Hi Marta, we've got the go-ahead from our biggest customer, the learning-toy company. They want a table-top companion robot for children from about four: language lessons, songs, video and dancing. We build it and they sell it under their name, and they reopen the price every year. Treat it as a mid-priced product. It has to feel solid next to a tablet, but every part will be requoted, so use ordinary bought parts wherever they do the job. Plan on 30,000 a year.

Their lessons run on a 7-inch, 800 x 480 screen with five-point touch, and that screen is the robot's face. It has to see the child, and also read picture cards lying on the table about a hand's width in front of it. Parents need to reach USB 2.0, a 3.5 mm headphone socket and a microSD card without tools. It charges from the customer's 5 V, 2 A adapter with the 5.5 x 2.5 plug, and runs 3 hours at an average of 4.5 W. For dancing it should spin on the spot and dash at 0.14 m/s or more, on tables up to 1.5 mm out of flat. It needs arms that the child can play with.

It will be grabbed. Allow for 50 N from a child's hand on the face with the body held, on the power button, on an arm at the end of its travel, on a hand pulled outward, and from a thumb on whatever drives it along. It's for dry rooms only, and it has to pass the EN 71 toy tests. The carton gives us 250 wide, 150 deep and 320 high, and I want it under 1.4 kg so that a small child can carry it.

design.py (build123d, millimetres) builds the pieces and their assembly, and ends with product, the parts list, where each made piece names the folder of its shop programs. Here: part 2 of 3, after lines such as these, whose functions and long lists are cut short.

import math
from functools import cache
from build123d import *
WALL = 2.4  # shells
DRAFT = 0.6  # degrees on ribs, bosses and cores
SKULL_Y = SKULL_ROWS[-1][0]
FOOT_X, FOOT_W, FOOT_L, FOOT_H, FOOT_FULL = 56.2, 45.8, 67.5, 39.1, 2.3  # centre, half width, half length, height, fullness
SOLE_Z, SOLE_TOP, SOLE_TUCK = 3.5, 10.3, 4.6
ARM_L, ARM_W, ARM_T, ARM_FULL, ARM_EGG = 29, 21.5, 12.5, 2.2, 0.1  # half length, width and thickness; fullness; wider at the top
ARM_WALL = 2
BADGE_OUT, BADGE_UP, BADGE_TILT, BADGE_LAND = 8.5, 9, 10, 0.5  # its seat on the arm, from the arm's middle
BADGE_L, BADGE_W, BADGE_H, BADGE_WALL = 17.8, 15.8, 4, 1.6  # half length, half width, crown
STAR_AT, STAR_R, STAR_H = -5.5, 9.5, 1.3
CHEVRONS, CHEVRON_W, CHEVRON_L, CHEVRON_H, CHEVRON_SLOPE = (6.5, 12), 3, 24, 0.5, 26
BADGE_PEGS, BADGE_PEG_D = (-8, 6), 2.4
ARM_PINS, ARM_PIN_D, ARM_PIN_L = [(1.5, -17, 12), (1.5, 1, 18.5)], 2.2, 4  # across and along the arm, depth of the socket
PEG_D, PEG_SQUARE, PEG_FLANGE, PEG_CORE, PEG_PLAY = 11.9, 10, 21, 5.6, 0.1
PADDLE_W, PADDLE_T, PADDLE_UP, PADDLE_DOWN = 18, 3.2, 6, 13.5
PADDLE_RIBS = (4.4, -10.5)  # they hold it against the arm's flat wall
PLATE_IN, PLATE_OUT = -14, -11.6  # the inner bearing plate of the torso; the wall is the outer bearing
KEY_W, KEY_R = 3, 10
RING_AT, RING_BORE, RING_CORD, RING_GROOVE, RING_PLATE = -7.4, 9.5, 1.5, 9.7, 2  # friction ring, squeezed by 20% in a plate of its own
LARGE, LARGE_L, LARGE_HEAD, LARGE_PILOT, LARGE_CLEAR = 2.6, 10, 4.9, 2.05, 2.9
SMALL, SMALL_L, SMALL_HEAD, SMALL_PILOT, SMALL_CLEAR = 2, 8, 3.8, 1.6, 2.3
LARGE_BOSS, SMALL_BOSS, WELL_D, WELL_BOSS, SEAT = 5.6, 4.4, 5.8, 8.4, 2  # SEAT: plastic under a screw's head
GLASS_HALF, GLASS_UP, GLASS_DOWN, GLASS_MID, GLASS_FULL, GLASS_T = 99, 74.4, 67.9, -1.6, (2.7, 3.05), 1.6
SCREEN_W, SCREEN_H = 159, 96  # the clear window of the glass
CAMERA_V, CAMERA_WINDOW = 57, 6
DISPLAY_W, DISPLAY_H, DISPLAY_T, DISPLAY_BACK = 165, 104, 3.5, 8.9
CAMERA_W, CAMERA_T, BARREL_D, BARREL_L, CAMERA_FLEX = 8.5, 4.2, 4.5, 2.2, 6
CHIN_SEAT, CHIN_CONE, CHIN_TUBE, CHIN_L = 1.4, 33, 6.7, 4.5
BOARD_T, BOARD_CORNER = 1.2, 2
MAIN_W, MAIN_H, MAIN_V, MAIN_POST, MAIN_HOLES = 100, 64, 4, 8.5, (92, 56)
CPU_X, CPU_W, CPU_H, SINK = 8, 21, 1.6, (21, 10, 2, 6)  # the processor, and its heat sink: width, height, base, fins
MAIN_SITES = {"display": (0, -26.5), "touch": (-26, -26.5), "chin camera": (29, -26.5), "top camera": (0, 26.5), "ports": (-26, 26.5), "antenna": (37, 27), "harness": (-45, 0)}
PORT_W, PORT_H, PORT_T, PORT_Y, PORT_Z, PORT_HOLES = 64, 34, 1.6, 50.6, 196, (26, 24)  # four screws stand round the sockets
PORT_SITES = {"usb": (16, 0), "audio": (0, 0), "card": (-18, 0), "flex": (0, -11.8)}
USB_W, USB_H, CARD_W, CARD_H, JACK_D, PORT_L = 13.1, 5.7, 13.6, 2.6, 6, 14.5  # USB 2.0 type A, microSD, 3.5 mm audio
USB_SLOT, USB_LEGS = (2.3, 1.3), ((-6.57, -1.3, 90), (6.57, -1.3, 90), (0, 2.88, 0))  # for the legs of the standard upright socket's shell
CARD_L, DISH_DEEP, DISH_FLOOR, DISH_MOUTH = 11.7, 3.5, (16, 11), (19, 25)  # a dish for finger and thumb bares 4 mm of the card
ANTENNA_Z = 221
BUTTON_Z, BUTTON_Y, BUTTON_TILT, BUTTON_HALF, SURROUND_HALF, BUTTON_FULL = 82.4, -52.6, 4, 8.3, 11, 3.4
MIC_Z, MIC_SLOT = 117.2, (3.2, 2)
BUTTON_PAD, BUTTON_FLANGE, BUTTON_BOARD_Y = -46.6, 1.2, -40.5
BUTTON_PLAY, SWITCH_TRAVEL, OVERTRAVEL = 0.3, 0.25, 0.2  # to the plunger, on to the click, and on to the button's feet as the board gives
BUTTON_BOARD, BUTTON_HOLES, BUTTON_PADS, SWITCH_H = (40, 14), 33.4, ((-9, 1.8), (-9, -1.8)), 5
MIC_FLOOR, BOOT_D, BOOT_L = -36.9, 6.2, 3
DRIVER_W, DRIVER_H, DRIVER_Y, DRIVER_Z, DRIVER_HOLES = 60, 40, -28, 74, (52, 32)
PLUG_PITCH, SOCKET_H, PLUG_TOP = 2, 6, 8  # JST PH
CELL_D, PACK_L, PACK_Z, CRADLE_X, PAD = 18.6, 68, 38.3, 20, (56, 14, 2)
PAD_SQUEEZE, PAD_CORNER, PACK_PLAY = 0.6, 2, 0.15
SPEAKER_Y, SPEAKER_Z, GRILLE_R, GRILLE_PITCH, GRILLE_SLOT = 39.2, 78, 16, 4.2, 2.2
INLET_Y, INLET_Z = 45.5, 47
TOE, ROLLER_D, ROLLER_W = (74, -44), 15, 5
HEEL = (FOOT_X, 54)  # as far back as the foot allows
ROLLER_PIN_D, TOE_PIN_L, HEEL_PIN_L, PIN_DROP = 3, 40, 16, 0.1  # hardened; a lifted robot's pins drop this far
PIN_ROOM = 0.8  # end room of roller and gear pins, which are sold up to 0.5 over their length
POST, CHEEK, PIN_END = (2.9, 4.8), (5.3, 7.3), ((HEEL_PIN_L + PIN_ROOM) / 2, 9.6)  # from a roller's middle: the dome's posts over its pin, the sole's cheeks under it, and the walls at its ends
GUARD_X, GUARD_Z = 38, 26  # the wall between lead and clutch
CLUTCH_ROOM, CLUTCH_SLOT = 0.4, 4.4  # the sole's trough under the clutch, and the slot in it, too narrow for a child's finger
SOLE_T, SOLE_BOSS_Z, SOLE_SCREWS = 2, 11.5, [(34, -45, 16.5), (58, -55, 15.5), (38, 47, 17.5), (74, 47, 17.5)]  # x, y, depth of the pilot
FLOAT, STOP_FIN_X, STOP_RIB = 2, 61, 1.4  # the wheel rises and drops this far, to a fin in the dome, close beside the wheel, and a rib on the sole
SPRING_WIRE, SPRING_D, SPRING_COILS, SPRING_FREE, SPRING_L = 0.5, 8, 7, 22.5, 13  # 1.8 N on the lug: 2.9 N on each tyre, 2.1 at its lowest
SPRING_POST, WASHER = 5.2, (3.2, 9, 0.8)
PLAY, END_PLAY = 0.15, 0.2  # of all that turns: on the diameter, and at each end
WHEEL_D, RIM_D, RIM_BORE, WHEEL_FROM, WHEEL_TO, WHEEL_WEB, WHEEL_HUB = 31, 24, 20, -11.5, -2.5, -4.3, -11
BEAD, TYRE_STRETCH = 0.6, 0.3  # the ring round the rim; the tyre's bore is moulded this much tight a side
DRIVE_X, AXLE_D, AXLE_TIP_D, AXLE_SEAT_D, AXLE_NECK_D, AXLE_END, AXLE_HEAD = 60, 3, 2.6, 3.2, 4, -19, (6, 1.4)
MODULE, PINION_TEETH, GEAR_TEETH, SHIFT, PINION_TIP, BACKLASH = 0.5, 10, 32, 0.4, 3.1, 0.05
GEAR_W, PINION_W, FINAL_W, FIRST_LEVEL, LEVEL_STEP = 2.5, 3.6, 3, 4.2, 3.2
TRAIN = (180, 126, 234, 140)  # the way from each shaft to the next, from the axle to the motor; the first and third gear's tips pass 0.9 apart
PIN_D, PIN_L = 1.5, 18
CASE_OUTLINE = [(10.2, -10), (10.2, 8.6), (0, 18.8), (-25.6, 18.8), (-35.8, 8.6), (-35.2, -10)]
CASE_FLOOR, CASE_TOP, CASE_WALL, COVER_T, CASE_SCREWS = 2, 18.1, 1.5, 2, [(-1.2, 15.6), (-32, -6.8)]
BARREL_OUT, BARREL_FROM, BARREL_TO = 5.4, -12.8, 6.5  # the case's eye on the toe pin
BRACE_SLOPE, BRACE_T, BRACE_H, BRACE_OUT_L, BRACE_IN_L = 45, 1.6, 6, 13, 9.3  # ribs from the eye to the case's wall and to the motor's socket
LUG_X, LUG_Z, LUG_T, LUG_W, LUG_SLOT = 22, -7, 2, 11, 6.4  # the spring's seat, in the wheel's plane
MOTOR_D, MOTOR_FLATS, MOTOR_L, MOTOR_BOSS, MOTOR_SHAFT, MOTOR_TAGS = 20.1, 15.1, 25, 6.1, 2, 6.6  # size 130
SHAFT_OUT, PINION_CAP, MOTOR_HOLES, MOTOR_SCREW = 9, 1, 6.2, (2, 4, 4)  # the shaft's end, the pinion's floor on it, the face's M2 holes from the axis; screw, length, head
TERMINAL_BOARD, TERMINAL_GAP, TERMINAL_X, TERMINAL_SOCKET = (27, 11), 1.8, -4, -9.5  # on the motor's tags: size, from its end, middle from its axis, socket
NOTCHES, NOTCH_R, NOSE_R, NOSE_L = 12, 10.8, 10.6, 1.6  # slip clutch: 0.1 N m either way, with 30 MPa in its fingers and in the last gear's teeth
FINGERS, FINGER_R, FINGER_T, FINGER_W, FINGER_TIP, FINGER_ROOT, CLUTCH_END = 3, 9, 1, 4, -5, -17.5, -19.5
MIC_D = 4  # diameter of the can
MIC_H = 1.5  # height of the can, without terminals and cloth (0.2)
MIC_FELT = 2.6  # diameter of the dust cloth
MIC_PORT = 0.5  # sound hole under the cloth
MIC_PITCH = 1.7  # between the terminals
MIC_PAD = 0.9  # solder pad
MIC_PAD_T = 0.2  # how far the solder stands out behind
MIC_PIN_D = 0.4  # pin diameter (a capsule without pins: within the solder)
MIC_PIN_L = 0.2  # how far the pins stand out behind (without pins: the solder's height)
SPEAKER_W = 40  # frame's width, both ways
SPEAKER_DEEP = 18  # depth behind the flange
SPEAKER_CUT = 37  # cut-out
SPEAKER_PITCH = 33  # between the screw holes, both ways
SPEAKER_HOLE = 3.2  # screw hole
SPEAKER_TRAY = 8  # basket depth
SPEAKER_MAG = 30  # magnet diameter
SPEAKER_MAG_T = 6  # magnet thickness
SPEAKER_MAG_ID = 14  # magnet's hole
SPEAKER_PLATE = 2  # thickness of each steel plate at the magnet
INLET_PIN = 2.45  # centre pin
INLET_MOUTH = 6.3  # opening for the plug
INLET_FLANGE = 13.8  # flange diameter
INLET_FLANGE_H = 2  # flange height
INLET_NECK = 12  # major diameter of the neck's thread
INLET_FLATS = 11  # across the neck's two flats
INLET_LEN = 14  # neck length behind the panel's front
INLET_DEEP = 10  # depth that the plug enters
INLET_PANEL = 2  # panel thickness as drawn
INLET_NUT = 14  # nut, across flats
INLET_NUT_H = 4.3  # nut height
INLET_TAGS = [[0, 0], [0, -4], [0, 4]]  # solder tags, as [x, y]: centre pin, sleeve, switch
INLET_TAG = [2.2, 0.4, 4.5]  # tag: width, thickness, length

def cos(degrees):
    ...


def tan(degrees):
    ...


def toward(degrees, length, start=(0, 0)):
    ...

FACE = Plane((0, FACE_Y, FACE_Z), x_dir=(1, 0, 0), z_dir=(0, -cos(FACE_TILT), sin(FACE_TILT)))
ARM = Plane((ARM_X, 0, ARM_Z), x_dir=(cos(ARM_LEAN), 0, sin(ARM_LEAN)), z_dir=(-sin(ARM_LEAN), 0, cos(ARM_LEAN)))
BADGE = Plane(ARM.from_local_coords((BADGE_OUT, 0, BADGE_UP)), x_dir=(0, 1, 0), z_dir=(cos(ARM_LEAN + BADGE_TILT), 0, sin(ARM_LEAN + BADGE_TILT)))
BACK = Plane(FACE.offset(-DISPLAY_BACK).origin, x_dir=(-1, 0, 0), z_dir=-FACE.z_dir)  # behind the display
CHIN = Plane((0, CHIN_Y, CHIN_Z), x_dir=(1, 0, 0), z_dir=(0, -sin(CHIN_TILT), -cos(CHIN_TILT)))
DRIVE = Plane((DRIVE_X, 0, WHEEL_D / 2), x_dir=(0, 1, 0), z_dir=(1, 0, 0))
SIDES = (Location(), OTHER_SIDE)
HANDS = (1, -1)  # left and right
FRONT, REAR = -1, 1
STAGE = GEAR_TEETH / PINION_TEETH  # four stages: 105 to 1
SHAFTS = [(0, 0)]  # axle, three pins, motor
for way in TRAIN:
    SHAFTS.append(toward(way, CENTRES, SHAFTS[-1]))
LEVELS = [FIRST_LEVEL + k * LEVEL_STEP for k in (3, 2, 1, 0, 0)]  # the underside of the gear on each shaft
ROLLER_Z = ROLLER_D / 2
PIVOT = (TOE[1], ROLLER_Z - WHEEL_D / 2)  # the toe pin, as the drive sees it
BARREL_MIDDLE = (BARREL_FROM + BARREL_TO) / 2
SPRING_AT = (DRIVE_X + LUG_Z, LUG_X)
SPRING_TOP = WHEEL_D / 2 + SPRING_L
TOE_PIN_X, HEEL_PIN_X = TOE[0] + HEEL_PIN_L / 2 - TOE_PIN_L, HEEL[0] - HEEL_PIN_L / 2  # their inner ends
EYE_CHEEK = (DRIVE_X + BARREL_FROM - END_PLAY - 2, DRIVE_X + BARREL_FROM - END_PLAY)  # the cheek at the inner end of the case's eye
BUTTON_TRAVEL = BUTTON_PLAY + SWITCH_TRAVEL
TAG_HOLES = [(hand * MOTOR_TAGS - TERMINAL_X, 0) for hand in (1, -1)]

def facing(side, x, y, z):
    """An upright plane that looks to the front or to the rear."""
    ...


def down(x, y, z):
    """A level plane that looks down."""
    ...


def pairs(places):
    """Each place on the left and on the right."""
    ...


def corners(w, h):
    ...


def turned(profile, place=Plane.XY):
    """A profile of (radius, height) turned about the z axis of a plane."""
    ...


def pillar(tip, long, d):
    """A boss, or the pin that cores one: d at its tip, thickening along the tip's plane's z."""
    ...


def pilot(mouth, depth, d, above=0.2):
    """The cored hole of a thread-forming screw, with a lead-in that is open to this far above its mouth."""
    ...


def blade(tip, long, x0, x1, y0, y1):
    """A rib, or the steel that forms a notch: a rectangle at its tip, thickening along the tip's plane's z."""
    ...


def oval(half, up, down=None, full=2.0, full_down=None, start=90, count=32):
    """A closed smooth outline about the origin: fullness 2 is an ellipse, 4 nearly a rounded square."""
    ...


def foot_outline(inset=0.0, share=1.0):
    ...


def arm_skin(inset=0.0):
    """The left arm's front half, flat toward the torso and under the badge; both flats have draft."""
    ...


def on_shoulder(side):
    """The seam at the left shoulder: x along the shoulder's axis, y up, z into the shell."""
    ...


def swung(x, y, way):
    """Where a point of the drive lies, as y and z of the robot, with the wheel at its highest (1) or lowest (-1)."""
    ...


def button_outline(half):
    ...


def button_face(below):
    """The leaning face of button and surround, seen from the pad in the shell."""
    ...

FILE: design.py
def make_button_surround():
    with BuildPart() as surround:
        for plane, half in ((Plane.XY, SURROUND_HALF + 0.08), (button_face(1.3), SURROUND_HALF), (button_face(0.5), SURROUND_HALF - 0.5), (button_face(0), SURROUND_HALF - 1.6)):
            with BuildSketch(plane):
                add(button_outline(half))
        loft(ruled=True)
        with BuildSketch():
            add(button_outline(SURROUND_HALF + 1.6))
        extrude(amount=-BUTTON_FLANGE)
        for z, more in ((-2, 0.35), (8, 0.2)):
            with BuildSketch(Plane.XY.offset(z)):
                add(button_outline(BUTTON_HALF + more))
        loft(mode=Mode.SUBTRACT)
    return surround.part


def make_button():
    """It floats between the surround and the switch; two feet land beside the board's screws, and take a hard push off the switch."""
    back, board = -2 * BUTTON_FLANGE, BUTTON_PAD - BUTTON_BOARD_Y
    stem, foot, reach = board + SWITCH_H + BUTTON_PLAY, board + BUTTON_TRAVEL + OVERTRAVEL, (BUTTON_HOLES - SMALL_BOSS) / 2 - 0.9
    with BuildPart() as button:
        for plane, half in ((Plane.XY.offset(-BUTTON_FLANGE), BUTTON_HALF + 0.1), (button_face(0.1), BUTTON_HALF), (button_face(-0.4), BUTTON_HALF - 0.5)):
            with BuildSketch(plane):
                add(button_outline(half))
        loft(ruled=True)
        with BuildSketch(Plane.XY.offset(back)):
            add(button_outline(BUTTON_HALF + 1.3))
        extrude(amount=BUTTON_FLANGE)
        for plane, half in ((Plane.XY.offset(back - 1), BUTTON_HALF - 1.4), (button_face(1.4), BUTTON_HALF - 1.6)):
            with BuildSketch(plane):
                add(button_outline(half))
        loft(mode=Mode.SUBTRACT)
        add([blade(Plane.XY.offset(stem), BUTTON_PAD - BUTTON_Y - stem - 0.6, -w, w, -h, h) for w, h in ((2.5, 0.5), (0.5, 2.5))])
        for hand in (1, -1):
            with BuildSketch(Plane.XZ):
                Polygon(*[(hand * x, z) for x, z in ((BUTTON_HALF - 1, back + 1), (BUTTON_HALF - 0.9, foot + 1.4), (reach - 2, foot + 1.4), (reach - 1.9, foot), (reach - 0.1, foot), (reach, back + 1))][::hand], align=None)
            extrude(amount=1.4, both=True)
    return button.part


def make_battery_pad():
    with BuildPart() as pad:
        with BuildSketch():
            RectangleRounded(*PAD[:2], PAD_CORNER)
        extrude(amount=PAD[2])
    return pad.part


# ---------------------------------------------------------------- arms


def arm_pins():
    """Where the halves are pinned together, looking into the front half."""
    return [(facing(FRONT, *ARM.from_local_coords((out, 0, up))), depth) for out, up, depth in ARM_PINS]


def arm_half(boss_d):
    with BuildPart() as room:
        add(arm_skin(ARM_WALL))
        add([pillar(seam.offset(-1), 25, boss_d) for seam, _ in arm_pins()], mode=Mode.SUBTRACT)
        # webs tie the bosses to the walls and to each other
        webs = [Plane(seam.offset(2).origin, ARM.x_dir, seam.z_dir) for seam, _ in arm_pins()]
        add([blade(web, 25, -ARM_T - 2, ARM_T, -0.5, 0.5) for web in webs], mode=Mode.SUBTRACT)
        add(blade(webs[0], 25, -0.5, 0.5, 0, ARM_PINS[1][1] - ARM_PINS[0][1]), mode=Mode.SUBTRACT)
        add([blade(on_shoulder(FRONT).offset(-1), 25, ARM_WALL + PADDLE_T + 0.2, 2 * ARM_T, up - 0.6, up + 0.6) for up in PADDLE_RIBS], mode=Mode.SUBTRACT)
    with BuildPart() as half:
        add(arm_skin())
        add(room.part, mode=Mode.SUBTRACT)
        square = PEG_SQUARE / 2 + 0.05
        add(blade(on_shoulder(REAR).offset(-square), square + 1, 1, -ARM_WALL - 1, -square, square), mode=Mode.SUBTRACT)
        with Locations(BADGE):
            with Locations([(0, up) for up in BADGE_PEGS]):
                Cylinder(BADGE_PEG_D / 2 + 0.05, 2 * ARM_WALL + 1, mode=Mode.SUBTRACT)
    return half.part


def make_arm_pin_half():
    with BuildPart() as half:
        add(arm_half(ARM_PIN_D + 1.2))
        r = ARM_PIN_D / 2
        add([turned([(0, 1), (r, 1), (r, 0), (r - 0.03, 0.4 - ARM_PIN_L), (r - 0.4, -ARM_PIN_L), (0, -ARM_PIN_L)], seam) for seam, _ in arm_pins()])
    return half.part


def make_arm_socket_half():
    with BuildPart() as half:
        add(arm_half(ARM_PIN_D + 2.4))
        add([pilot(seam, depth, ARM_PIN_D + 0.04) for seam, depth in arm_pins()], mode=Mode.SUBTRACT)
        mirror(about=Plane.XZ, mode=Mode.REPLACE)
    return half.part


def crown(x, y):
    """The height of the badge's dome."""
    return BADGE_LAND + BADGE_H * (1 - (x / BADGE_W) ** 2 - (y / BADGE_L) ** 2)


def badge_dome(inset=0.0):
    with BuildPart() as solid:
        for share in (1.05, 0.85, 0.65, 0.45, 0.25, 0.05):
            with BuildSketch(Plane.XY.offset(crown(share * BADGE_W, 0) - inset - 0.3 * share * bool(inset))):
                add(oval(share * BADGE_W, share * BADGE_L, start=0, count=16))
        loft()
    return solid.part


def make_badge():
    """A faceted star and two chevrons stand on its dome."""
    half, drop = CHEVRON_L / 2, CHEVRON_L / 2 * tan(CHEVRON_SLOPE)
    with BuildPart() as chevrons:
        with BuildSketch():
            with Locations([(0, y) for y in CHEVRONS]):
                Polygon((0, 0), (half, -drop), (half, CHEVRON_W - drop), (0, CHEVRON_W), (-half, CHEVRON_W - drop), (-half, -drop), align=None)
        extrude(amount=2 * BADGE_H)
        add(Pos(0, 0, CHEVRON_H) * badge_dome(), mode=Mode.INTERSECT)
    with BuildPart() as badge:
        add(badge_dome())
        with BuildSketch():
            Ellipse(BADGE_W + 2, BADGE_L + 2)
        extrude(amount=BADGE_LAND - 0.2)
        with BuildSketch():
            Ellipse(BADGE_W, BADGE_L)
        extrude(amount=2 * BADGE_H, mode=Mode.INTERSECT)
        add(chevrons.part)
        add(badge_dome(BADGE_WALL), mode=Mode.SUBTRACT)
        lean = math.atan(2 * BADGE_H * STAR_AT / BADGE_L**2)
        seat = Plane((0, STAR_AT, crown(0, STAR_AT)), x_dir=(1, 0, 0), z_dir=(0, math.sin(lean), math.cos(lean)))
        with BuildSketch(seat.offset(-1.4), mode=Mode.PRIVATE) as star:
            Polygon(*[toward(90 + 36 * k, STAR_R * (0.55 if k % 2 else 1.05)) for k in range(10)], align=None)
        add(Solid.make_loft([star.sketch.face().outer_wire(), Vertex(seat.offset(STAR_H).origin)], True))
        add([pillar(Plane((0, y, 0.2 - ARM_WALL)), crown(0, y) + ARM_WALL - 1.1, BADGE_PEG_D - 0.04) for y in BADGE_PEGS])
    return badge.part


def make_shoulder_peg():
    """Square in the arm's wall, with a paddle behind it, and round in the torso; two flanges hold it on the bearing plate, and a key between them meets the stops."""
    r, flange, thick, groove = PEG_D / 2, PEG_FLANGE / 2, 1.8, RING_CORD * 2 / 3
    inside, outside = PLATE_IN - 0.15, PLATE_OUT + 0.15
    with BuildPart() as peg:
        with BuildSketch(Plane.XZ):
            Polygon((0, inside - thick), (flange - 0.4, inside - thick + 0.15), (flange, inside - thick + 0.5), (flange, inside - 0.1), (r, inside), (r, outside), (flange, outside + 0.1), (flange, outside + thick - 0.5), (r, outside + thick),
                    (r, RING_AT - groove), (RING_GROOVE / 2, RING_AT - groove), (RING_GROOVE / 2, RING_AT + groove), (r, RING_AT + groove), (r, 0), (0, 0), align=None)
        revolve(axis=Axis.Z)
        with BuildSketch():
            Rectangle(PEG_SQUARE, PEG_SQUARE)
        extrude(amount=ARM_WALL + 0.2)
        with BuildSketch(Plane.YZ):
            with Locations(((PADDLE_UP - PADDLE_DOWN) / 2, ARM_WALL + 0.1 + PADDLE_T / 2)):
                Rectangle(PADDLE_UP + PADDLE_DOWN, PADDLE_T)
        extrude(amount=PADDLE_W / 2, both=True, taper=DRAFT)
        ends = peg.faces().filter_by(Plane.YZ).sort_by(Axis.X)
        chamfer(ends[0].edges() + ends[-1].edges(), 0.4)  # lead-in to the arm's ribs
        with BuildSketch(Plane.XY.offset(inside - 0.5)):
            with Locations((0, KEY_R / 2)):
                Rectangle(KEY_W, KEY_R)
        extrude(amount=outside - inside + 1)
        add(peg_core(), mode=Mode.SUBTRACT)
    return peg.part


def peg_core(long=21):
    return pillar(down(0, 0, ARM_WALL), long, PEG_CORE)


# ---------------------------------------------------------------- soles and wheel drives


def pin_cradle(y, cheeks, ends):
    """Cheeks with a slot in which a roller's pin lies, and a wall at each of its ends; each from x to x."""
    top, high = down(0, y, ROLLER_Z + 2), ROLLER_Z + 3 - SOLE_Z - SOLE_T
    with BuildPart() as cradle:
        add([blade(top, high, x0, x1, -3.6, 3.6) for x0, x1 in cheeks])
        with BuildSketch(Plane.YZ):
            with Locations((y, ROLLER_Z - PIN_DROP)):
                Circle(ROLLER_PIN_D / 2 + 0.05)
                Trapezoid(ROLLER_PIN_D + 0.55, 4, 87, rotation=180, align=(Align.CENTER, Align.MAX))
        extrude(amount=FOOT_X + FOOT_W, mode=Mode.SUBTRACT)
        add([blade(top, high, x0, x1, -1.5, 1.5) for x0, x1 in ends])
    return cradle.part


@cache
def make_left_sole():
    floor, lip = SOLE_Z + SOLE_T, WALL + 0.3
    screws = [(x, y) for x, y, _ in SOLE_SCREWS]
    beside = lambda roller, span, hand: (roller[0] + hand * span[0], roller[0] + hand * span[1])
    _, lowest = swung(LUG_X + STOP_RIB / 2, -LUG_T, -1)
    dropped, clutch_x, clutch_l = swung(0, 0, -1), DRIVE_X + CLUTCH_END - 0.7, WHEEL_FROM - CLUTCH_END + 1
    with BuildPart() as sole:
        for outlines, mode in (([(SOLE_Z, SOLE_TUCK), (SOLE_Z + 1.2, SOLE_TUCK / 2), (SOLE_Z + 3.7, SOLE_TUCK / 8), (SOLE_TOP, 0)], Mode.ADD), ([(SOLE_TOP - 0.5, lip - 0.1), (SOLE_TOP + 2, lip + 0.3)], Mode.ADD), ([(floor, lip + 1.8), (SOLE_TOP + 3, lip + 1.3)], Mode.SUBTRACT)):
            for z, inset in outlines:
                with BuildSketch(Plane((FOOT_X, 0, z))):
                    add(foot_outline(inset))
            loft(mode=mode)
        add([pillar(down(x, y, SOLE_BOSS_Z), SOLE_BOSS_Z - floor + 1, WELL_BOSS) for x, y in screws])
        # the spring's post stands on a cross rib, which is the drive's lower stop; a guard keeps the lead off the clutch
        add(pillar(down(*SPRING_AT, SPRING_TOP), SPRING_TOP - floor + 1, SPRING_POST))
        add(blade(down(FOOT_X, LUG_X, lowest), lowest - floor + 1, -FOOT_W, FOOT_W, -STOP_RIB / 2, STOP_RIB / 2) & Solid.extrude(Pos(FOOT_X, 0) * foot_outline(lip + 0.8), (0, 0, GUARD_Z)))
        add(blade(down(GUARD_X, 0, GUARD_Z), GUARD_Z - floor + 1, -0.6, 0.6, -LUG_X, WHEEL_D / 2))
        add(pilot(down(*SPRING_AT, SPRING_TOP), LARGE_L + 1, LARGE_PILOT), mode=Mode.SUBTRACT)
        add(pin_cradle(HEEL[1], [beside(HEEL, CHEEK, hand) for hand in HANDS], [beside(HEEL, PIN_END, hand) for hand in HANDS]))
        add(pin_cradle(TOE[1], [EYE_CHEEK, *(beside(TOE, CHEEK, hand) for hand in HANDS)], [(TOE_PIN_X - 1.6, TOE_PIN_X - PIN_ROOM / 2), beside(TOE, PIN_END, 1)]))
        with BuildSketch(Plane.YZ.offset(EYE_CHEEK[1])):  # a trough under the case's eye
            with Locations((TOE[1], ROLLER_Z)):
                Circle(BARREL_OUT / 2 + 0.35)
        extrude(amount=BARREL_TO - BARREL_FROM + 2 * END_PLAY, mode=Mode.SUBTRACT)
        with BuildSketch(Plane.YZ.offset(clutch_x)):  # and one under the clutch
            with Locations(dropped):
                Circle(FINGER_R + CLUTCH_ROOM)
        extrude(amount=clutch_l, mode=Mode.SUBTRACT)
        with BuildSketch(Plane.XY.offset(SOLE_Z)) as windows:  # for the rollers, and for wheel, clutch and gear case as they drop
            with Locations((clutch_x, dropped[0])):
                Rectangle(clutch_l, CLUTCH_SLOT, align=(Align.MIN, Align.CENTER))
            with Locations((DRIVE_X + WHEEL_FROM - 1, 0)):
                Rectangle(WHEEL_TO - WHEEL_FROM + 3, WHEEL_D - 2, align=(Align.MIN, Align.CENTER))
            with Locations((DRIVE_X - 0.7, CASE_OUTLINE[0][0] + 0.6)):
                Rectangle(CASE_TOP + COVER_T + 1.4, CASE_OUTLINE[0][0] - CASE_OUTLINE[-1][0] - 0.6, align=(Align.MIN, Align.MAX))
            fillet(windows.vertices(), 0.8)
            with Locations(TOE, HEEL):
                RectangleRounded(ROLLER_W + 2 * END_PLAY, ROLLER_D + 0.2, 0.5)
        extrude(amount=SOLE_T, mode=Mode.SUBTRACT)
        add([pillar(down(x, y, SOLE_BOSS_Z - SEAT), SOLE_BOSS_Z, WELL_D) for x, y in screws] + [spring_post_core()], mode=Mode.SUBTRACT)
        with Locations([(x, y, SOLE_BOSS_Z) for x, y in screws]):
            Hole(LARGE_CLEAR / 2, SEAT + 1)
    return sole.part


def spring_post_core(more=0.0):
    return pillar(down(*SPRING_AT, SPRING_TOP - LARGE_L - 3 + more), SPRING_L + 3, 2.4 + 2 * more)


def make_right_sole():
    with BuildPart() as sole:
        add(mirror(make_left_sole(), Plane.YZ, mode=Mode.PRIVATE))
    return sole.part


def make_roller():
    r, half, bore, hub = ROLLER_D / 2, ROLLER_W / 2, (ROLLER_PIN_D + PLAY) / 2, ROLLER_PIN_D / 2 + 1.6
    with BuildPart() as roller:
        with BuildSketch(Plane.XZ):
            with BuildLine():
                Polyline((bore, 0), (bore, half - 0.3), (bore + 0.3, half), (hub, half), (hub + 0.1, 1.4), (r - 2.5, 1.4), (r - 2.4, half), (r - 1, half))
                TangentArc((r, 0), (r - 1, half), tangent=(-0.05, 1))
                Line((r, 0), (bore, 0))
            make_face()
            mirror(about=Plane.XZ)
        revolve(axis=Axis.Z)
    return roller.part


def make_drive_spring():
    with BuildPart() as spring:
        Cylinder(SPRING_D / 2, SPRING_L, align=(Align.CENTER, Align.CENTER, Align.MIN))
        Hole(SPRING_D / 2 - SPRING_WIRE)
    return spring.part


@cache
def teeth(count):
    """Involute teeth of 20 degrees with the first on +x; pinions are shifted out, gears in."""
    shift = SHIFT if count == PINION_TEETH else -SHIFT
    pitch = MODULE * count / 2
    base, root = pitch * cos(20), pitch - MODULE * (1.25 - shift)
    tip = PINION_TIP if count == PINION_TEETH else pitch + MODULE * (1 + shift)
    involute = lambda r: math.sqrt(max(r * r / base / base - 1, 0)) - math.acos(min(base / r, 1))
    half = lambda r: math.degrees((math.pi / 2 + 2 * shift * tan(20) - BACKLASH / MODULE) / count + involute(pitch) - involute(r))
    with BuildSketch() as outline:
        with BuildLine():
            for middle in (360 * k / count for k in range(count)):
                for hand in (1, -1):
                    flank = [toward(middle + hand * half(r), r) for r in (root, base, 0.6 * base + 0.4 * tip, tip)]
                    Line(*flank[:2])
                    ThreePointArc(*flank[1:])
                Line(toward(middle - half(tip), tip), toward(middle + half(tip), tip))
                Line(toward(middle + half(root), root), toward(middle + 360 / count - half(root), root))
        make_face()
    return outline.face()


def make_pinion():
    """Pressed on until its floor meets the shaft's end, as tight as the motor's maker asks: it holds 20 times the stall torque."""
    with BuildPart() as pinion:
        extrude(teeth(PINION_TEETH), SHAFT_OUT - FIRST_LEVEL + PINION_CAP)
        Cylinder(MOTOR_SHAFT / 2 - 0.02, SHAFT_OUT - FIRST_LEVEL, align=(Align.CENTER, Align.CENTER, Align.MIN), mode=Mode.SUBTRACT)
        Hole(0.5)  # lets the air out
        chamfer(pinion.faces().sort_by(Axis.Z)[0].inner_wires()[0].edges(), 0.2)
    return pinion.part


def make_compound_gear():
    """Its pinion's teeth are chamfered, so that the next gear drops into mesh."""
    top = GEAR_W + PINION_W
    with BuildPart() as gear:
        extrude(teeth(PINION_TEETH), top)
        add(turned([(0, 0), (PINION_TIP + 1, 0), (PINION_TIP + 1, top - 0.9), (PINION_TIP - 0.9, top), (0, top)]), mode=Mode.INTERSECT)
        extrude(teeth(GEAR_TEETH), GEAR_W)
        Hole((PIN_D + PLAY) / 2)  # runs free on its pin
        chamfer(gear.faces().sort_by(Axis.Z)[0].inner_wires()[0].edges(), 0.2)
    return gear.part


def make_final_gear():
    with BuildPart() as gear:
        extrude(teeth(GEAR_TEETH), FINAL_W)
        Hole(AXLE_SEAT_D / 2 - 0.03)  # passes the axle's journals, and is pressed on its knurl up to the shoulder
        chamfer(gear.faces().sort_by(Axis.Z)[-1].inner_wires()[0].edges(), 0.2)
    return gear.part


def make_axle():
    """A stepped, headed pin, knurled under the final gear and under the clutch; each of them stops against a shoulder."""
    with BuildPart() as axle:
        with BuildSketch(Plane.XZ):
            Polygon(*axle_profile(), align=None)
        revolve(axis=Axis.Z)
    return axle.part


def axle_profile():
    r, tip, shoulder, under = AXLE_D / 2, AXLE_TIP_D / 2, WHEEL_HUB - END_PLAY, CASE_TOP + COVER_T + END_PLAY
    seat, neck, gear = AXLE_SEAT_D / 2, AXLE_NECK_D / 2, LEVELS[0] + FINAL_W
    head, top = AXLE_HEAD[0] / 2, under + AXLE_HEAD[1]
    return [(0, AXLE_END), (tip - 0.3, AXLE_END), (tip, AXLE_END + 0.5), (tip, shoulder), (r, shoulder + 0.2), (r, LEVELS[0] - 0.3), (seat, LEVELS[0]), (seat, gear), (neck, gear),
            (neck, under), (head, under), (head, top - 0.3), (head - 0.3, top), (0, top)]


def case_outline(inset=0.0):
    with BuildSketch() as outline:
        Polygon(*CASE_OUTLINE, align=None)
        if inset:
            offset(amount=-inset, kind=Kind.INTERSECTION)
        fillet(outline.vertices(), 4 - inset)
    return outline.face()


def motor_outline(more=0.0):
    with BuildSketch() as outline:
        Circle(MOTOR_D / 2 + more)
        Rectangle(2 * MOTOR_D, MOTOR_FLATS + 2 * more, mode=Mode.INTERSECT)
    return outline.face()


def spring_lug():
    """A forked shelf round the spring's post; the spring stands on it."""
    with BuildPart() as lug:
        add(blade(Plane((LUG_X, 0, LUG_Z - 4.5)), 5 - LUG_Z, -LUG_W / 2, LUG_W / 2, 0.07 - LUG_T, -0.05))
        with BuildSketch(Plane.XZ):
            with Locations((LUG_X, LUG_Z)):
                Circle(LUG_SLOT / 2)
                Trapezoid(LUG_SLOT + 0.17, 5, 89, align=(Align.CENTER, Align.MAX))
        extrude(amount=2 * LUG_T, both=True, mode=Mode.SUBTRACT)
    return lug.part


def pin_seat(mouth, depth, lead_in):
    """A blind seat that locates the pin's last 2.5 mm, with draft above; the pin is captive between case and cover."""
    r, free = PIN_D / 2 + 0.02, max(depth - 2.5, 0)
    wide = r + free * tan(DRAFT)
    return turned([(0, -0.1), (wide + lead_in + 0.1, -0.1), (wide, lead_in), *([(r, free)] if free > lead_in + 0.4 else []), (r, depth), (0, depth)], mouth)

@cache
def make_left_gear_case():
    """It swings about an eye on the toe pin. Teeth, pins, thrust faces and journals are greased with a lithium grease for plastics before the cover goes on."""
    (eye_x, eye_y), eye, middle = PIVOT, BARREL_OUT / 2, CASE_FLOOR / 2
    (rear, _), (front, _), lug_end = CASE_OUTLINE[0], CASE_OUTLINE[-1], LUG_X + LUG_W / 2 + 0.4
    with BuildPart() as case:
        with BuildSketch():
            add(case_outline())
            with Locations(SHAFTS[-1]):
                add(motor_outline(CASE_WALL))
            Polygon((rear - 2, -6), (LUG_X - LUG_W / 2 - 1, -LUG_T), (lug_end, -LUG_T), (lug_end, 0.4), (rear - 2, 7), align=None)  # gusset to the spring's lug
            Polygon((eye_x, eye_y - 1), (front + 2, eye_y - 1), (front + 2, SHAFTS[-1][1]), (eye_x + 3.5, SHAFTS[-1][1] - 2), (eye_x - 0.5, eye_y + 1), align=None)  # and to the eye
        extrude(amount=CASE_FLOOR)
        extrude(Pos(0, 0, CASE_FLOOR) * case_outline(), CASE_TOP - CASE_FLOOR, taper=DRAFT)
        add(turned([(0, BARREL_FROM), (eye - (middle - BARREL_FROM) * tan(DRAFT), BARREL_FROM), (eye, middle), (eye - (BARREL_TO - middle) * tan(DRAFT), BARREL_TO), (0, BARREL_TO)], Plane((*PIVOT, 0))))
        add(blade(down(*PIVOT, BARREL_TO - 0.5), BARREL_TO - 1, 0, front - eye_x + 1.4, -1.8, -0.6))  # a rib from the eye to the wall
        for way, long in ((1, BRACE_OUT_L), (-1, BRACE_IN_L)):  # a brace on each face of the gusset takes the twist when the wheel is pressed up to its stop
            crest = Plane((*PIVOT, way * BRACE_H), x_dir=toward(BRACE_SLOPE, 1), z_dir=(0, 0, -way))
            add(blade(crest, BRACE_H - way * middle, 0, long, -BRACE_T / 2, BRACE_T / 2))
        extrude(Pos(0, 0, CASE_TOP) * case_outline(CASE_WALL - 0.2), CASE_FLOOR - CASE_TOP, taper=DRAFT, mode=Mode.SUBTRACT)
        add(spring_lug())
        add([pillar(down(x, y, CASE_TOP), CASE_TOP - 1, SMALL_BOSS) for x, y in CASE_SCREWS])
        add([pilot(down(x, y, CASE_TOP), 13.5, SMALL_PILOT) for x, y in CASE_SCREWS], mode=Mode.SUBTRACT)
        for (x, y), level in zip(SHAFTS[1:4], LEVELS[1:4]):  # each gear rests on the boss of its pin
            add(pillar(down(x, y, level - END_PLAY), level - 1, PIN_D + 2.1))
            add(pin_seat(down(x, y, level - END_PLAY), level - END_PLAY - 1, 0.2), mode=Mode.SUBTRACT)
        with BuildSketch(Plane.XY.offset(-6)):  # the motor lies in a socket, keyed by its flats, centred by its boss and held by a screw
            with Locations(SHAFTS[-1]):
                add(motor_outline(CASE_WALL - 0.1))
                add(motor_outline(0.15), mode=Mode.SUBTRACT)
        extrude(amount=6, taper=-DRAFT)
        add(turned([(0, WHEEL_TO + END_PLAY), (3.1, WHEEL_TO + END_PLAY), (3.2, 1), (3.1, CASE_FLOOR + 2), (0, CASE_FLOOR + 2)]))  # the axle's bearing: greased, 0.2 MPa at 100 rpm, 0.016 m/s
        bore = (AXLE_D + PLAY) / 2
        add(turned([(0, WHEEL_TO), (bore + 0.7, WHEEL_TO), (bore, WHEEL_TO + 0.7), (bore, middle), (bore + 0.03, CASE_FLOOR + 1.5), (bore + 0.63, CASE_FLOOR + 2.1), (0, CASE_FLOOR + 2.1)]), mode=Mode.SUBTRACT)
        waist = ROLLER_PIN_D / 2 + 0.05  # the eye's bore has draft to both ends
        bore = waist + (BARREL_TO - BARREL_MIDDLE) * tan(DRAFT)
        add(turned([(0, BARREL_FROM), (bore + 0.25, BARREL_FROM), (bore, BARREL_FROM + 0.25), (waist, BARREL_MIDDLE), (bore, BARREL_TO - 0.25), (bore + 0.25, BARREL_TO), (0, BARREL_TO)], Plane((*PIVOT, 0))), mode=Mode.SUBTRACT)
        with Locations(SHAFTS[-1]):
            Cylinder(MOTOR_BOSS / 2 + 0.05, 2 * CASE_FLOOR, mode=Mode.SUBTRACT)
            with Locations((MOTOR_HOLES, 0)):
                Cylinder(SMALL_CLEAR / 2, 2 * CASE_FLOOR, mode=Mode.SUBTRACT)
    return case.part


def make_right_gear_case():
    with BuildPart() as case:
        add(mirror(make_left_gear_case(), Plane.YZ, mode=Mode.PRIVATE))
    return case.part


@cache
def make_left_gear_cover():
    floor = 1 + PIN_L + PIN_ROOM
    with BuildPart() as cover:
        extrude(Pos(0, 0, CASE_TOP) * case_outline(0.15), COVER_T)
        with BuildSketch(Plane.XY.offset(CASE_TOP)):  # a lip that centres it in the case
            add(case_outline(CASE_WALL - 0.1))
            add(case_outline(CASE_WALL + 0.9), mode=Mode.SUBTRACT)
            with Locations(CASE_SCREWS):
                Rectangle(SMALL_BOSS + 5, SMALL_BOSS + 5, mode=Mode.SUBTRACT)
        extrude(amount=-0.5)
        add(pillar(Plane.XY.offset(LEVELS[0] + FINAL_W + END_PLAY), 1.5, AXLE_NECK_D + 3))
        Hole((AXLE_NECK_D + PLAY) / 2)
        chamfer(cover.faces().sort_by(Axis.Z)[-1].inner_wires()[0].edges(), 0.4)
        for (x, y), level in zip(SHAFTS[1:4], LEVELS[1:4]):  # wide mouths find the pins, and a pad on the outside closes each seat
            tip = Plane((x, y, level + GEAR_W + PINION_W + END_PLAY))
            add([pillar(tip, CASE_TOP + 1 - tip.origin.Z, PIN_D + 2.1), pillar(down(x, y, floor + 1), 1, PIN_D + 2.1)])
            add(pin_seat(tip, floor - tip.origin.Z, 0.5), mode=Mode.SUBTRACT)
        with Locations(CASE_SCREWS):
            Hole(SMALL_CLEAR / 2)
    return cover.part


def make_right_gear_cover():
    with BuildPart() as cover:
        add(mirror(make_left_gear_cover(), Plane.YZ, mode=Mode.PRIVATE))
    return cover.part


def beaded(r, draft=0.0):
    """The rim's outside from its far end to its near end, with the bead that keeps the tyre on."""
    mid = (WHEEL_FROM + WHEEL_TO) / 2
    return [(r - draft, WHEEL_TO), (r, mid + 1.2), (r + BEAD - 0.1, mid + 0.6), (r + BEAD, mid), (r + BEAD - 0.1, mid - 0.6), (r, mid - 1.2), (r - draft, WHEEL_FROM)]


def make_wheel():
    """It runs loose on the axle, and is driven by the clutch's noses through the notches in its rim."""
    bore = RIM_BORE / 2
    with BuildPart() as wheel:
        with BuildSketch(Plane.XZ):
            Polygon((0, WHEEL_TO), *beaded(RIM_D / 2, 0.05), (bore + 0.05, WHEEL_FROM), (bore - 0.03, WHEEL_WEB), (3.1, WHEEL_WEB), (3, WHEEL_HUB), (0, WHEEL_HUB), align=None)
        revolve(axis=Axis.Z)
        add(pillar(Plane((0, 0, WHEEL_TO), z_dir=(0, 0, -1)), WHEEL_TO - WHEEL_HUB, AXLE_D + PLAY), mode=Mode.SUBTRACT)
        with BuildSketch(Plane.XY.offset(WHEEL_WEB)):
            with PolarLocations(NOTCH_R - 1.5, NOTCHES):
                RegularPolygon(1.5, 4)
        extrude(amount=WHEEL_FROM - WHEEL_WEB, taper=-DRAFT, mode=Mode.SUBTRACT)
    return wheel.part


def finger_sectors(inner, outer):
    """What is left of the clutch's cup between its windows."""
    tip = Plane((0, 0, FINGER_TIP), x_dir=(1, 0, 0), z_dir=(0, 0, -1))
    return [Rot(0, 0, 360 * k / FINGERS) * blade(tip, FINGER_TIP - CLUTCH_END, inner, outer, -FINGER_W / 2, FINGER_W / 2) for k in range(FINGERS)]


def make_clutch():
    """Three fingers along the axle; their square-angled noses ride out of the notches either way when a child pushes the robot."""
    lean, hub, flank = tan(DRAFT), AXLE_TIP_D / 2 + 1.8, NOTCH_R - 0.08
    outer = lambda z: (FINGER_R - (FINGER_TIP - z) * lean, z)
    inner = lambda z: (FINGER_R - FINGER_T - 3 * (FINGER_TIP - z) * lean, z)
    with BuildPart() as windows:
        add(turned([(hub + 1, FINGER_ROOT), (2 * FINGER_R, FINGER_ROOT), (2 * FINGER_R, FINGER_TIP), (hub + 1, FINGER_TIP)]))
        add(finger_sectors(hub + 2, FINGER_R + 1), mode=Mode.SUBTRACT)
    with BuildPart() as clutch:
        with BuildSketch(Plane.XZ):
            Polygon((0, CLUTCH_END), outer(CLUTCH_END), outer(FINGER_TIP), inner(FINGER_TIP), inner(FINGER_ROOT + 0.5), (inner(FINGER_ROOT)[0] - 0.5, FINGER_ROOT),
                    (hub + 0.1, FINGER_ROOT), (hub, WHEEL_HUB - END_PLAY), (0, WHEEL_HUB - END_PLAY), align=None)
        revolve(axis=Axis.Z)
        add(windows.part, mode=Mode.SUBTRACT)
        with BuildSketch(Plane.XY.offset(FINGER_TIP)):
            with PolarLocations(0, FINGERS):
                half = [(FINGER_R - 0.6, flank - FINGER_R), (FINGER_R, flank - FINGER_R), (NOSE_R, flank - NOSE_R)]
                Polygon(*[(x, -y) for x, y in half], *half[::-1], align=None)
        extrude(amount=-NOSE_L)
        Hole(AXLE_TIP_D / 2 - 0.03)  # pressed on the axle's knurl
        chamfer(clutch.edges().filter_by(GeomType.CIRCLE).group_by(SortBy.RADIUS)[0].sort_by(Axis.Z)[-1], 0.12)
    return clutch.part


def make_tyre():
    with BuildPart() as tyre:
        with BuildSketch(Plane.XZ):
            Polygon(*beaded(RIM_D / 2 - TYRE_STRETCH), (WHEEL_D / 2, WHEEL_FROM), (WHEEL_D / 2, WHEEL_TO), align=None)
        revolve(axis=Axis.Z)
        fillet(tyre.edges().filter_by(GeomType.CIRCLE).group_by(SortBy.RADIUS)[-1], 1)
    return tyre.part


# ---------------------------------------------------------------- bare circuit boards


def bare_board(w, h, holes, d, thickness=BOARD_T, slots=()):
    with BuildPart() as board:
        with BuildSketch():
            RectangleRounded(w, h, BOARD_CORNER)
            with Locations(holes):
                Circle(d / 2, mode=Mode.SUBTRACT)
            for place in slots:
                with Locations(place):
                    SlotOverall(*USB_SLOT, mode=Mode.SUBTRACT)
        extrude(amount=thickness)
    return board.part


def make_main_board():
    return bare_board(MAIN_W, MAIN_H, corners(*MAIN_HOLES), 2.2)


def make_port_board():
    legs = [Pos(PORT_SITES["usb"]) * Pos(x, y) * Rot(Z=turn) for x, y, turn in USB_LEGS]
    return bare_board(PORT_W, PORT_H, corners(*PORT_HOLES), 2.2, PORT_T, legs)


def make_motor_board():
    return bare_board(DRIVER_W, DRIVER_H, corners(*DRIVER_HOLES), 2.7)


def make_terminal_board():
    return bare_board(*TERMINAL_BOARD, TAG_HOLES, 2.2)


def make_button_board():
    return bare_board(*BUTTON_BOARD, pairs([(BUTTON_HOLES / 2, 0)]), 2.2)


# ---------------------------------------------------------------- bought parts

STANDING = (Align.CENTER, Align.CENTER, Align.MIN)
HANGING = (Align.CENTER, Align.CENTER, Align.MAX)


def make_face_glass():
    """Toughened cover glass with its touch sensor: the opaque border."""
    with BuildPart() as glass:
        with BuildSketch():
            with Locations((0, GLASS_MID)):
                add(oval(GLASS_HALF, GLASS_UP, GLASS_DOWN, *GLASS_FULL, -45))
            Rectangle(SCREEN_W, SCREEN_H, mode=Mode.SUBTRACT)
            with Locations((0, CAMERA_V)):
                Circle(CAMERA_WINDOW / 2, mode=Mode.SUBTRACT)
        extrude(amount=-GLASS_T)
    return glass.part


def make_screen_window():
    with BuildPart() as window:
        Box(SCREEN_W, SCREEN_H, GLASS_T, align=HANGING)
    return window.part


def make_camera_window():
    with BuildPart() as window:
        Cylinder(CAMERA_WINDOW / 2, GLASS_T, align=HANGING)
    return window.part


def make_display_frame():
    with BuildPart() as frame:
        Box(DISPLAY_W, DISPLAY_H, DISPLAY_T, align=HANGING)
        fillet(frame.edges().filter_by(Axis.Z), 1)
        with Locations((0, 0, -DISPLAY_T)):
            Box(SCREEN_W + 1, SCREEN_H + 1, DISPLAY_T - 0.5, align=STANDING, mode=Mode.SUBTRACT)
    return frame.part


def make_display_panel():
    with BuildPart() as panel:
        with Locations((0, 0, -0.5)):
            Box(SCREEN_W + 1, SCREEN_H + 1, DISPLAY_T - 0.6, align=HANGING)
    return panel.part


def make_camera():
    with BuildPart() as camera:
        Box(CAMERA_W, CAMERA_W, CAMERA_T, align=HANGING)
        Cylinder(BARREL_D / 2, BARREL_L, align=STANDING)
        chamfer(camera.edges().group_by(Axis.Z)[-1], 0.3)
        with Locations((0, 0, BARREL_L)):
            Cone(0.8, 1.6, 0.5, align=HANGING, mode=Mode.SUBTRACT)
    return camera.part


def make_antenna():
    with BuildPart() as antenna:
        Box(40, 9, 0.3, align=STANDING)
    return antenna.part


def make_processor():
    with BuildPart() as chip:
        Box(CPU_W, CPU_W, CPU_H, align=STANDING)
    return chip.part


def make_heat_sink():
    w, high, base, fins = SINK
    with BuildPart() as sink:
        Box(w, w, base, align=STANDING)
        with GridLocations((w - 1) / (fins - 1), 0, fins, 1):
            Box(1, w, high, align=STANDING)
    return sink.part


def make_usb_socket():
    """USB 2.0 type A, upright: the plug is 12 x 4.5."""
    with BuildPart() as socket:
        Box(USB_W, USB_H, PORT_L, align=STANDING)
        with BuildSketch(Plane.XY.offset(PORT_L)):
            Rectangle(12.5, 5.12)
            with Locations((0, 1)):
                Rectangle(11.1, 1.84, mode=Mode.SUBTRACT)
        extrude(amount=-8.8, mode=Mode.SUBTRACT)
    return socket.part


def make_audio_socket():
    """For a 3.5 mm jack plug, upright."""
    with BuildPart() as socket:
        Box(9, 10, 9, align=STANDING)
        Cylinder(JACK_D / 2, PORT_L + 0.5, align=STANDING)
        with Locations((0, 0, PORT_L + 0.5)):
            Hole(1.8, PORT_L)
    return socket.part


def make_card_socket():
    """For a microSD card of 15 x 11 x 1, upright; the card stands 4.3 out of it, and is pulled out by hand."""
    with BuildPart() as socket:
        Box(CARD_W, CARD_H, CARD_L, align=STANDING)
        with Locations((0, 0, CARD_L)):
            Box(11.3, 1.2, CARD_L - 1, align=HANGING, mode=Mode.SUBTRACT)
    return socket.part


def make_socket(ways):
    """JST PH, top entry, with a slot for the plug's key."""
    w = PLUG_PITCH * (ways - 1) + 3.9
    with BuildPart() as socket:
        Box(w, 4.5, SOCKET_H, align=STANDING)
        with BuildSketch(Plane.XY.offset(SOCKET_H)):
            Rectangle(w - 1.2, 3.3)
            with Locations((0, -2)):
                Rectangle(1.2, 1)
        extrude(amount=1.5 - SOCKET_H, mode=Mode.SUBTRACT)
    return socket.part


def make_plug(ways):
    w = PLUG_PITCH * (ways - 1) + 3.9
    with BuildPart() as plug:
        with BuildSketch(Plane.XY.offset(1.5)):
            Rectangle(w - 1.17, 3.33)  # a friction fit
            with Locations((0, -1.8)):
                Rectangle(1.1, 0.8)
        extrude(amount=SOCKET_H - 1.4)
        with Locations((0, 0, PLUG_TOP)):
            Box(w - 0.1, 4.4, PLUG_TOP - SOCKET_H - 0.1, align=HANGING)
    return plug.part


def make_switch_body():
    with BuildPart() as body:
        Box(6, 6, 3.5, align=STANDING)
        with GridLocations(7.4, 4.5, 2, 2):
            Box(1.6, 0.7, 0.3, align=STANDING)
        with Locations((0, 0, 3.5)):
            Hole(1.8, 0.8 + SWITCH_TRAVEL)
    return body.part


def make_switch_plunger():
    with BuildPart() as plunger:
        with Locations((0, 0, SWITCH_H)):
            Cylinder(1.75, SWITCH_H - 2.7, align=HANGING)
        chamfer(plunger.edges().group_by(Axis.Z)[-1], 0.15)
    return plunger.part


def make_battery():
    """Two 18650 cells side by side in a sleeve, with the protection board at one end."""
    with BuildPart() as pack:
        with BuildSketch(Plane.YZ):
            SlotOverall(2 * CELL_D, CELL_D)
        extrude(amount=PACK_L / 2, both=True)
        fillet(pack.faces().filter_by(Plane.YZ).edges(), 1)
    return pack.part


def make_mic_can():
    with BuildPart() as can:
        Cylinder(MIC_D / 2, MIC_H, align=(Align.CENTER, Align.CENTER, Align.MIN))
        fillet(can.edges().group_by(Axis.Z)[-1], 0.25)
        fillet(can.edges().group_by(Axis.Z)[0], 0.15)  # the edge is rolled over the board
        Cylinder(MIC_D / 2 - 0.6, 0.2, align=(Align.CENTER, Align.CENTER, Align.MIN), mode=Mode.SUBTRACT)
        with Locations((0, 0, 0.2)):
            Cylinder(MIC_D / 2 - 0.2, MIC_H - 0.4, align=(Align.CENTER, Align.CENTER, Align.MIN), mode=Mode.SUBTRACT)
        with Locations((0, 0, MIC_H)):
            Cylinder(MIC_PORT / 2, 1, mode=Mode.SUBTRACT)
    return can.part


def make_mic_cloth():
    with BuildPart() as cloth:
        with Locations((0, 0, MIC_H)):
            Cylinder(MIC_FELT / 2, 0.2, align=(Align.CENTER, Align.CENTER, Align.MIN))
    return cloth.part


def make_mic_board():
    with BuildPart() as board:
        with Locations((0, 0, 0.2)):
            Cylinder(MIC_D / 2 - 0.2, 0.4, align=(Align.CENTER, Align.CENTER, Align.MIN))
    return board.part


def make_mic_terminals():
    with BuildPart() as terminals:
        with Locations((-MIC_PITCH / 2, 0, 0.2), (MIC_PITCH / 2, 0, 0.2)):
            Cylinder(MIC_PAD / 2, MIC_PAD_T + 0.2, align=(Align.CENTER, Align.CENTER, Align.MAX))
            Cylinder(MIC_PIN_D / 2, MIC_PIN_L + 0.2, align=(Align.CENTER, Align.CENTER, Align.MAX))
        with Locations((MIC_PITCH / 2, 0, 0.2)):  # the track that joins ground to the can
            Box(MIC_D / 2 - 0.6 - MIC_PITCH / 2, MIC_PAD / 2, 0.05, align=(Align.MIN, Align.CENTER, Align.MAX))
    return terminals.part


def make_speaker_frame():
    a, b = SPEAKER_CUT / 2 - 1.5, min(SPEAKER_MAG / 2 + 3, SPEAKER_CUT / 2 - 2)
    with BuildPart() as frame:
        with BuildSketch(Plane.XZ):  # 0.8 mm sheet, pressed to a bowl
            with BuildLine():
                Polyline((0, -SPEAKER_TRAY), (b, -SPEAKER_TRAY), (a + 0.9, 0), (a + 0.9, 0.8), (a, 0.8), (b - 0.9, -SPEAKER_TRAY + 0.8), (0, -SPEAKER_TRAY + 0.8), close=True)
            make_face()
        revolve(axis=Axis.Z)
        with PolarLocations((a + b) / 2, 4):
            with Locations((0, 0, -SPEAKER_TRAY * 0.48)):
                Box(12, SPEAKER_CUT * 0.42, SPEAKER_TRAY * 0.5, mode=Mode.SUBTRACT)  # windows behind the cone
        with BuildSketch():
            with BuildSketch(mode=Mode.PRIVATE) as rounds:
                Circle(SPEAKER_W / 2)
                with GridLocations(SPEAKER_PITCH, SPEAKER_PITCH, 2, 2):
                    Circle(SPEAKER_HOLE)
            make_hull(rounds.sketch.edges())
            Circle(a, mode=Mode.SUBTRACT)
            with GridLocations(SPEAKER_PITCH, SPEAKER_PITCH, 2, 2):
                Circle(SPEAKER_HOLE / 2, mode=Mode.SUBTRACT)
        extrude(amount=0.8)
        with Locations((0, 0, -SPEAKER_TRAY), (0, 0, -SPEAKER_TRAY - SPEAKER_PLATE - SPEAKER_MAG_T)):
            Cylinder(SPEAKER_MAG / 2 - 1, SPEAKER_PLATE, align=(Align.CENTER, Align.CENTER, Align.MAX))
        with Locations((0, 0, -SPEAKER_TRAY)):
            Cylinder(SPEAKER_MAG_ID / 2 - 2, SPEAKER_DEEP - SPEAKER_TRAY, align=(Align.CENTER, Align.CENTER, Align.MAX))  # the pole
    return frame.part


def make_speaker_magnet():
    with BuildPart() as magnet:
        with Locations((0, 0, -SPEAKER_TRAY - SPEAKER_PLATE)):
            Cylinder(SPEAKER_MAG / 2, SPEAKER_MAG_T, align=(Align.CENTER, Align.CENTER, Align.MAX))
            Cylinder(SPEAKER_MAG_ID / 2, SPEAKER_MAG_T, align=(Align.CENTER, Align.CENTER, Align.MAX), mode=Mode.SUBTRACT)
        chamfer(magnet.edges().filter_by(GeomType.CIRCLE), 0.5)
    return magnet.part


def make_speaker_cone():
    a, c, low, roll = SPEAKER_CUT / 2 - 1.5, SPEAKER_MAG_ID / 2 - 1.4, -SPEAKER_TRAY + 2.5, 0.08 * SPEAKER_W
    with BuildPart() as cone:
        with BuildSketch(Plane.XZ):  # edge, half-round roll, cone and dust cap: one curve drawn twice, 0.4 mm apart
            with BuildLine():
                for z in (0.8, 1.2):
                    Line((a + 1.5, z), (a - 0.5, z))
                    ThreePointArc((a - 0.5, z), (a - 0.5 - roll / 2, z + 0.35 * roll), (a - 0.5 - roll, z))
                    Line((a - 0.5 - roll, z), (c, low + z))
                    ThreePointArc((c, low + z), (c / 2, low + z + 0.26 * c), (0, low + z + 0.35 * c))
                Line((a + 1.5, 0.8), (a + 1.5, 1.2))
                Line((0, low + 0.35 * c + 0.8), (0, low + 0.35 * c + 1.2))
            make_face()
        revolve(axis=Axis.Z)
        with BuildSketch(Plane.XY.offset(0.8)):  # the card ring that holds the edge down
            Circle(SPEAKER_W / 2 - 0.5)
            Circle(a + 0.5, mode=Mode.SUBTRACT)
            with GridLocations(SPEAKER_PITCH, SPEAKER_PITCH, 2, 2):
                Circle(SPEAKER_HOLE, mode=Mode.SUBTRACT)
        extrude(amount=1.2)
    return cone.part


def make_speaker_terminals():
    inner = SPEAKER_MAG / 2 - 0.9
    long = min(SPEAKER_CUT / 2 - 0.8, SPEAKER_MAG / 2 + 8) - inner  # so that the tags pass the cut-out
    with BuildPart() as terminals:
        with Locations((0, -inner, -SPEAKER_TRAY)):
            Box(10, 2.8, 1, align=(Align.CENTER, Align.MAX, Align.MAX))  # fibre board under the bowl's floor
        with Locations((-3, -inner, -SPEAKER_TRAY - 1), (3, -inner, -SPEAKER_TRAY - 1)):
            Box(2.4, long, 0.5, align=(Align.CENTER, Align.MAX, Align.MAX))
    return terminals.part


def make_inlet_body():
    with BuildPart() as body:
        Cylinder(INLET_NECK / 2, INLET_LEN, align=(Align.CENTER, Align.CENTER, Align.MAX))
        Box(INLET_NECK, INLET_FLATS, 2 * INLET_LEN, mode=Mode.INTERSECT)  # two flats keep it from turning
        Cylinder(INLET_FLANGE / 2, INLET_FLANGE_H, align=(Align.CENTER, Align.CENTER, Align.MIN))
        chamfer(body.edges().group_by(Axis.Z)[-1], 0.5)
        with Locations((0, 0, INLET_FLANGE_H)):
            Cylinder(INLET_MOUTH / 2, INLET_DEEP, align=(Align.CENTER, Align.CENTER, Align.MAX), mode=Mode.SUBTRACT)
    return body.part


def make_inlet_metal():
    wide, thick, long = INLET_TAG
    with BuildPart() as metal:
        with Locations((0, 0, INLET_FLANGE_H - INLET_DEEP)):
            Cylinder(INLET_PIN / 2, INLET_DEEP - 1, align=(Align.CENTER, Align.CENTER, Align.MIN))
        fillet(metal.edges().group_by(Axis.Z)[-1], 0.3 * INLET_PIN)
        for x, y in INLET_TAGS:
            with Locations((x, y, -INLET_LEN - long / 2)):
                Box(wide, thick, long)
            with Locations(Location((x, y, -INLET_LEN - 0.65 * long), (90, 0, 0))):
                Cylinder(0.28 * wide, 2, mode=Mode.SUBTRACT)  # wire eye
    return metal.part


def make_inlet_nut():
    with BuildPart() as nut:
        with BuildSketch(Plane.XY.offset(-INLET_PANEL)):
            RegularPolygon(INLET_NUT / 2, 6, major_radius=False, rotation=30)
            Circle(INLET_NECK / 2 + 0.02, mode=Mode.SUBTRACT)
        extrude(amount=-INLET_NUT_H)
    return nut.part


def make_motor():
    with BuildPart() as motor:
        extrude(motor_outline(), 5 - MOTOR_L)
        fillet(motor.faces().sort_by(Axis.Z)[-1].edges(), 0.9)
        extrude(motor_outline(-0.5).moved(Pos(0, 0, 5 - MOTOR_L)), -5)  # end cap
        Cylinder(MOTOR_BOSS / 2, 1.6, align=STANDING)
        Cylinder(MOTOR_SHAFT / 2 + 0.02, 5.2, mode=Mode.SUBTRACT)
        with Locations(pairs([(MOTOR_HOLES, 0)])):
            Hole(MOTOR_SCREW[0] / 2, 3)
        with Locations((0, 0, -MOTOR_L)):
            Cylinder(MOTOR_BOSS / 2, 1.5, align=HANGING)
            with Locations(pairs([(MOTOR_TAGS, 0)])):
                Box(0.4, 2, 3, align=HANGING)
    return motor.part


def make_motor_shaft():
    with BuildPart() as shaft:
        with Locations((0, 0, SHAFT_OUT)):
            Cylinder(MOTOR_SHAFT / 2, SHAFT_OUT + 2.5, align=HANGING)
        chamfer(shaft.edges().group_by(Axis.Z)[-1], 0.2)
    return shaft.part


def make_pin(d, long):
    with BuildPart() as pin:
        Cylinder(d / 2, long, align=STANDING)
        chamfer(pin.edges().filter_by(GeomType.CIRCLE), d / 10)
    return pin.part


def make_spring_washer():
    bore, d, thick = WASHER
    with BuildPart() as washer:
        Cylinder(d / 2, thick, align=STANDING)
        Hole(bore / 2)
    return washer.part


def make_motor_screw():
    """ISO 7045, pan head."""
    d, long, head = MOTOR_SCREW
    with BuildPart() as screw:
        add(turned([(0, -long), (0.38 * d, -long), (d / 2, 0.12 * d - long), (d / 2, 0), (head / 2, 0), (head / 2, 0.36 * d), (0.3 * head, 0.8 * d), (0, 0.8 * d)]))
        with BuildSketch(Plane.XY.offset(0.8 * d)):
            for angle in (0, 90):
                Rectangle(0.5 * head, 0.2 * d, rotation=angle)
        extrude(amount=-0.45 * d, mode=Mode.SUBTRACT)
    return screw.part


def make_friction_ring():
    with BuildPart() as ring:
        Torus((RING_BORE + RING_CORD) / 2, RING_CORD / 2)
    return ring.part


def make_screw(d, long, head):
    """A pan-head thread-forming screw with a cross recess."""
    high = 0.83 * d
    with BuildPart() as screw:
        add(turned([(0, -long), (0.1 * d, -long), (d / 2, 0.8 * d - long), (d / 2, 0), (head / 2, 0), (head / 2, 0.55 * high), (0.34 * head, high), (0, high)]))
        with BuildSketch(Plane.XY.offset(high)):
            for angle in (0, 90):
                Rectangle(0.55 * head, 0.2 * d, rotation=angle)
        extrude(amount=-0.55 * high, mode=Mode.SUBTRACT)
    return screw.part


# ---------------------------------------------------------------- places

MAIN = BACK.location * Pos(0, MAIN_V, MAIN_POST)
PORTS = facing(REAR, 0, PORT_Y - PORT_T, PORT_Z).location
DRIVER = facing(REAR, 0, DRIVER_Y, DRIVER_Z).location
KEYPAD = facing(FRONT, 0, BUTTON_BOARD_Y + BOARD_T, BUTTON_Z).location
BUTTON = facing(FRONT, 0, BUTTON_PAD, BUTTON_Z).location
SPEAKER = facing(REAR, 0, SPEAKER_Y, SPEAKER_Z).location
INLET = facing(REAR, 0, INLET_Y, INLET_Z).location
BOOT = facing(FRONT, 0, MIC_FLOOR + BOOT_L, MIC_Z).location
MIC = BOOT * Pos(0, 0, BOOT_L - 1 - MIC_H)
TOP_CAMERA = FACE.location * Pos(0, CAMERA_V, CAMERA_T - DISPLAY_BACK)
CHIN_CAMERA = CHIN.location * Pos(0, 0, -CHIN_L)
ANTENNA = facing(FRONT, 0, SKULL_Y - WALL, ANTENNA_Z).location
HEAD_SOCKET = MAIN * Pos(*MAIN_SITES["harness"], BOARD_T) * Rot(0, 0, -90)
FLIP = Rot(180, 0, 0)
DRIVES = [side * DRIVE.location for side in SIDES]


def on_drives(x, y, z=0.0, turn=0.0):
    """A place on the left drive, and its mirror image on the right one."""
    return [drive * Pos(hand * x, y, z) * Rot(0, 0, turn if hand > 0 else 180 - turn) for hand, drive in zip(HANDS, DRIVES)]


def by_foot(*places):
    """Several such places in order, the left foot's first."""
    return [place for foot in zip(*places) for place in foot]


def along_x(x, y):
    """A place on a roller's pin in each foot, looking outward."""
    return [Plane((hand * x, y, ROLLER_Z), z_dir=(hand, 0, 0)).location for hand in HANDS]


MOTORS = on_drives(*SHAFTS[-1])
TERMINALS = [motor * Pos(0, 0, -MOTOR_L - TERMINAL_GAP) * Rot(0, 180, 0) * Pos(TERMINAL_X, 0) for motor in MOTORS]
FOOT_SOCKETS = [board * Pos(TERMINAL_SOCKET, 0, BOARD_T) * Rot(0, 0, 90) for board in TERMINALS]
SPRINGS = [Pos(x, y, WHEEL_D / 2) for x, y in pairs([SPRING_AT])]

PHASES = [0]  # how each gear is turned, so that all teeth mesh
for way in TRAIN:
    PHASES.append(way + 180 - 180 / PINION_TEETH + (way - PHASES[-1]) * STAGE)
GEARS = [on_drives(*shaft, level, phase) for shaft, level, phase in zip(SHAFTS, LEVELS, PHASES)]
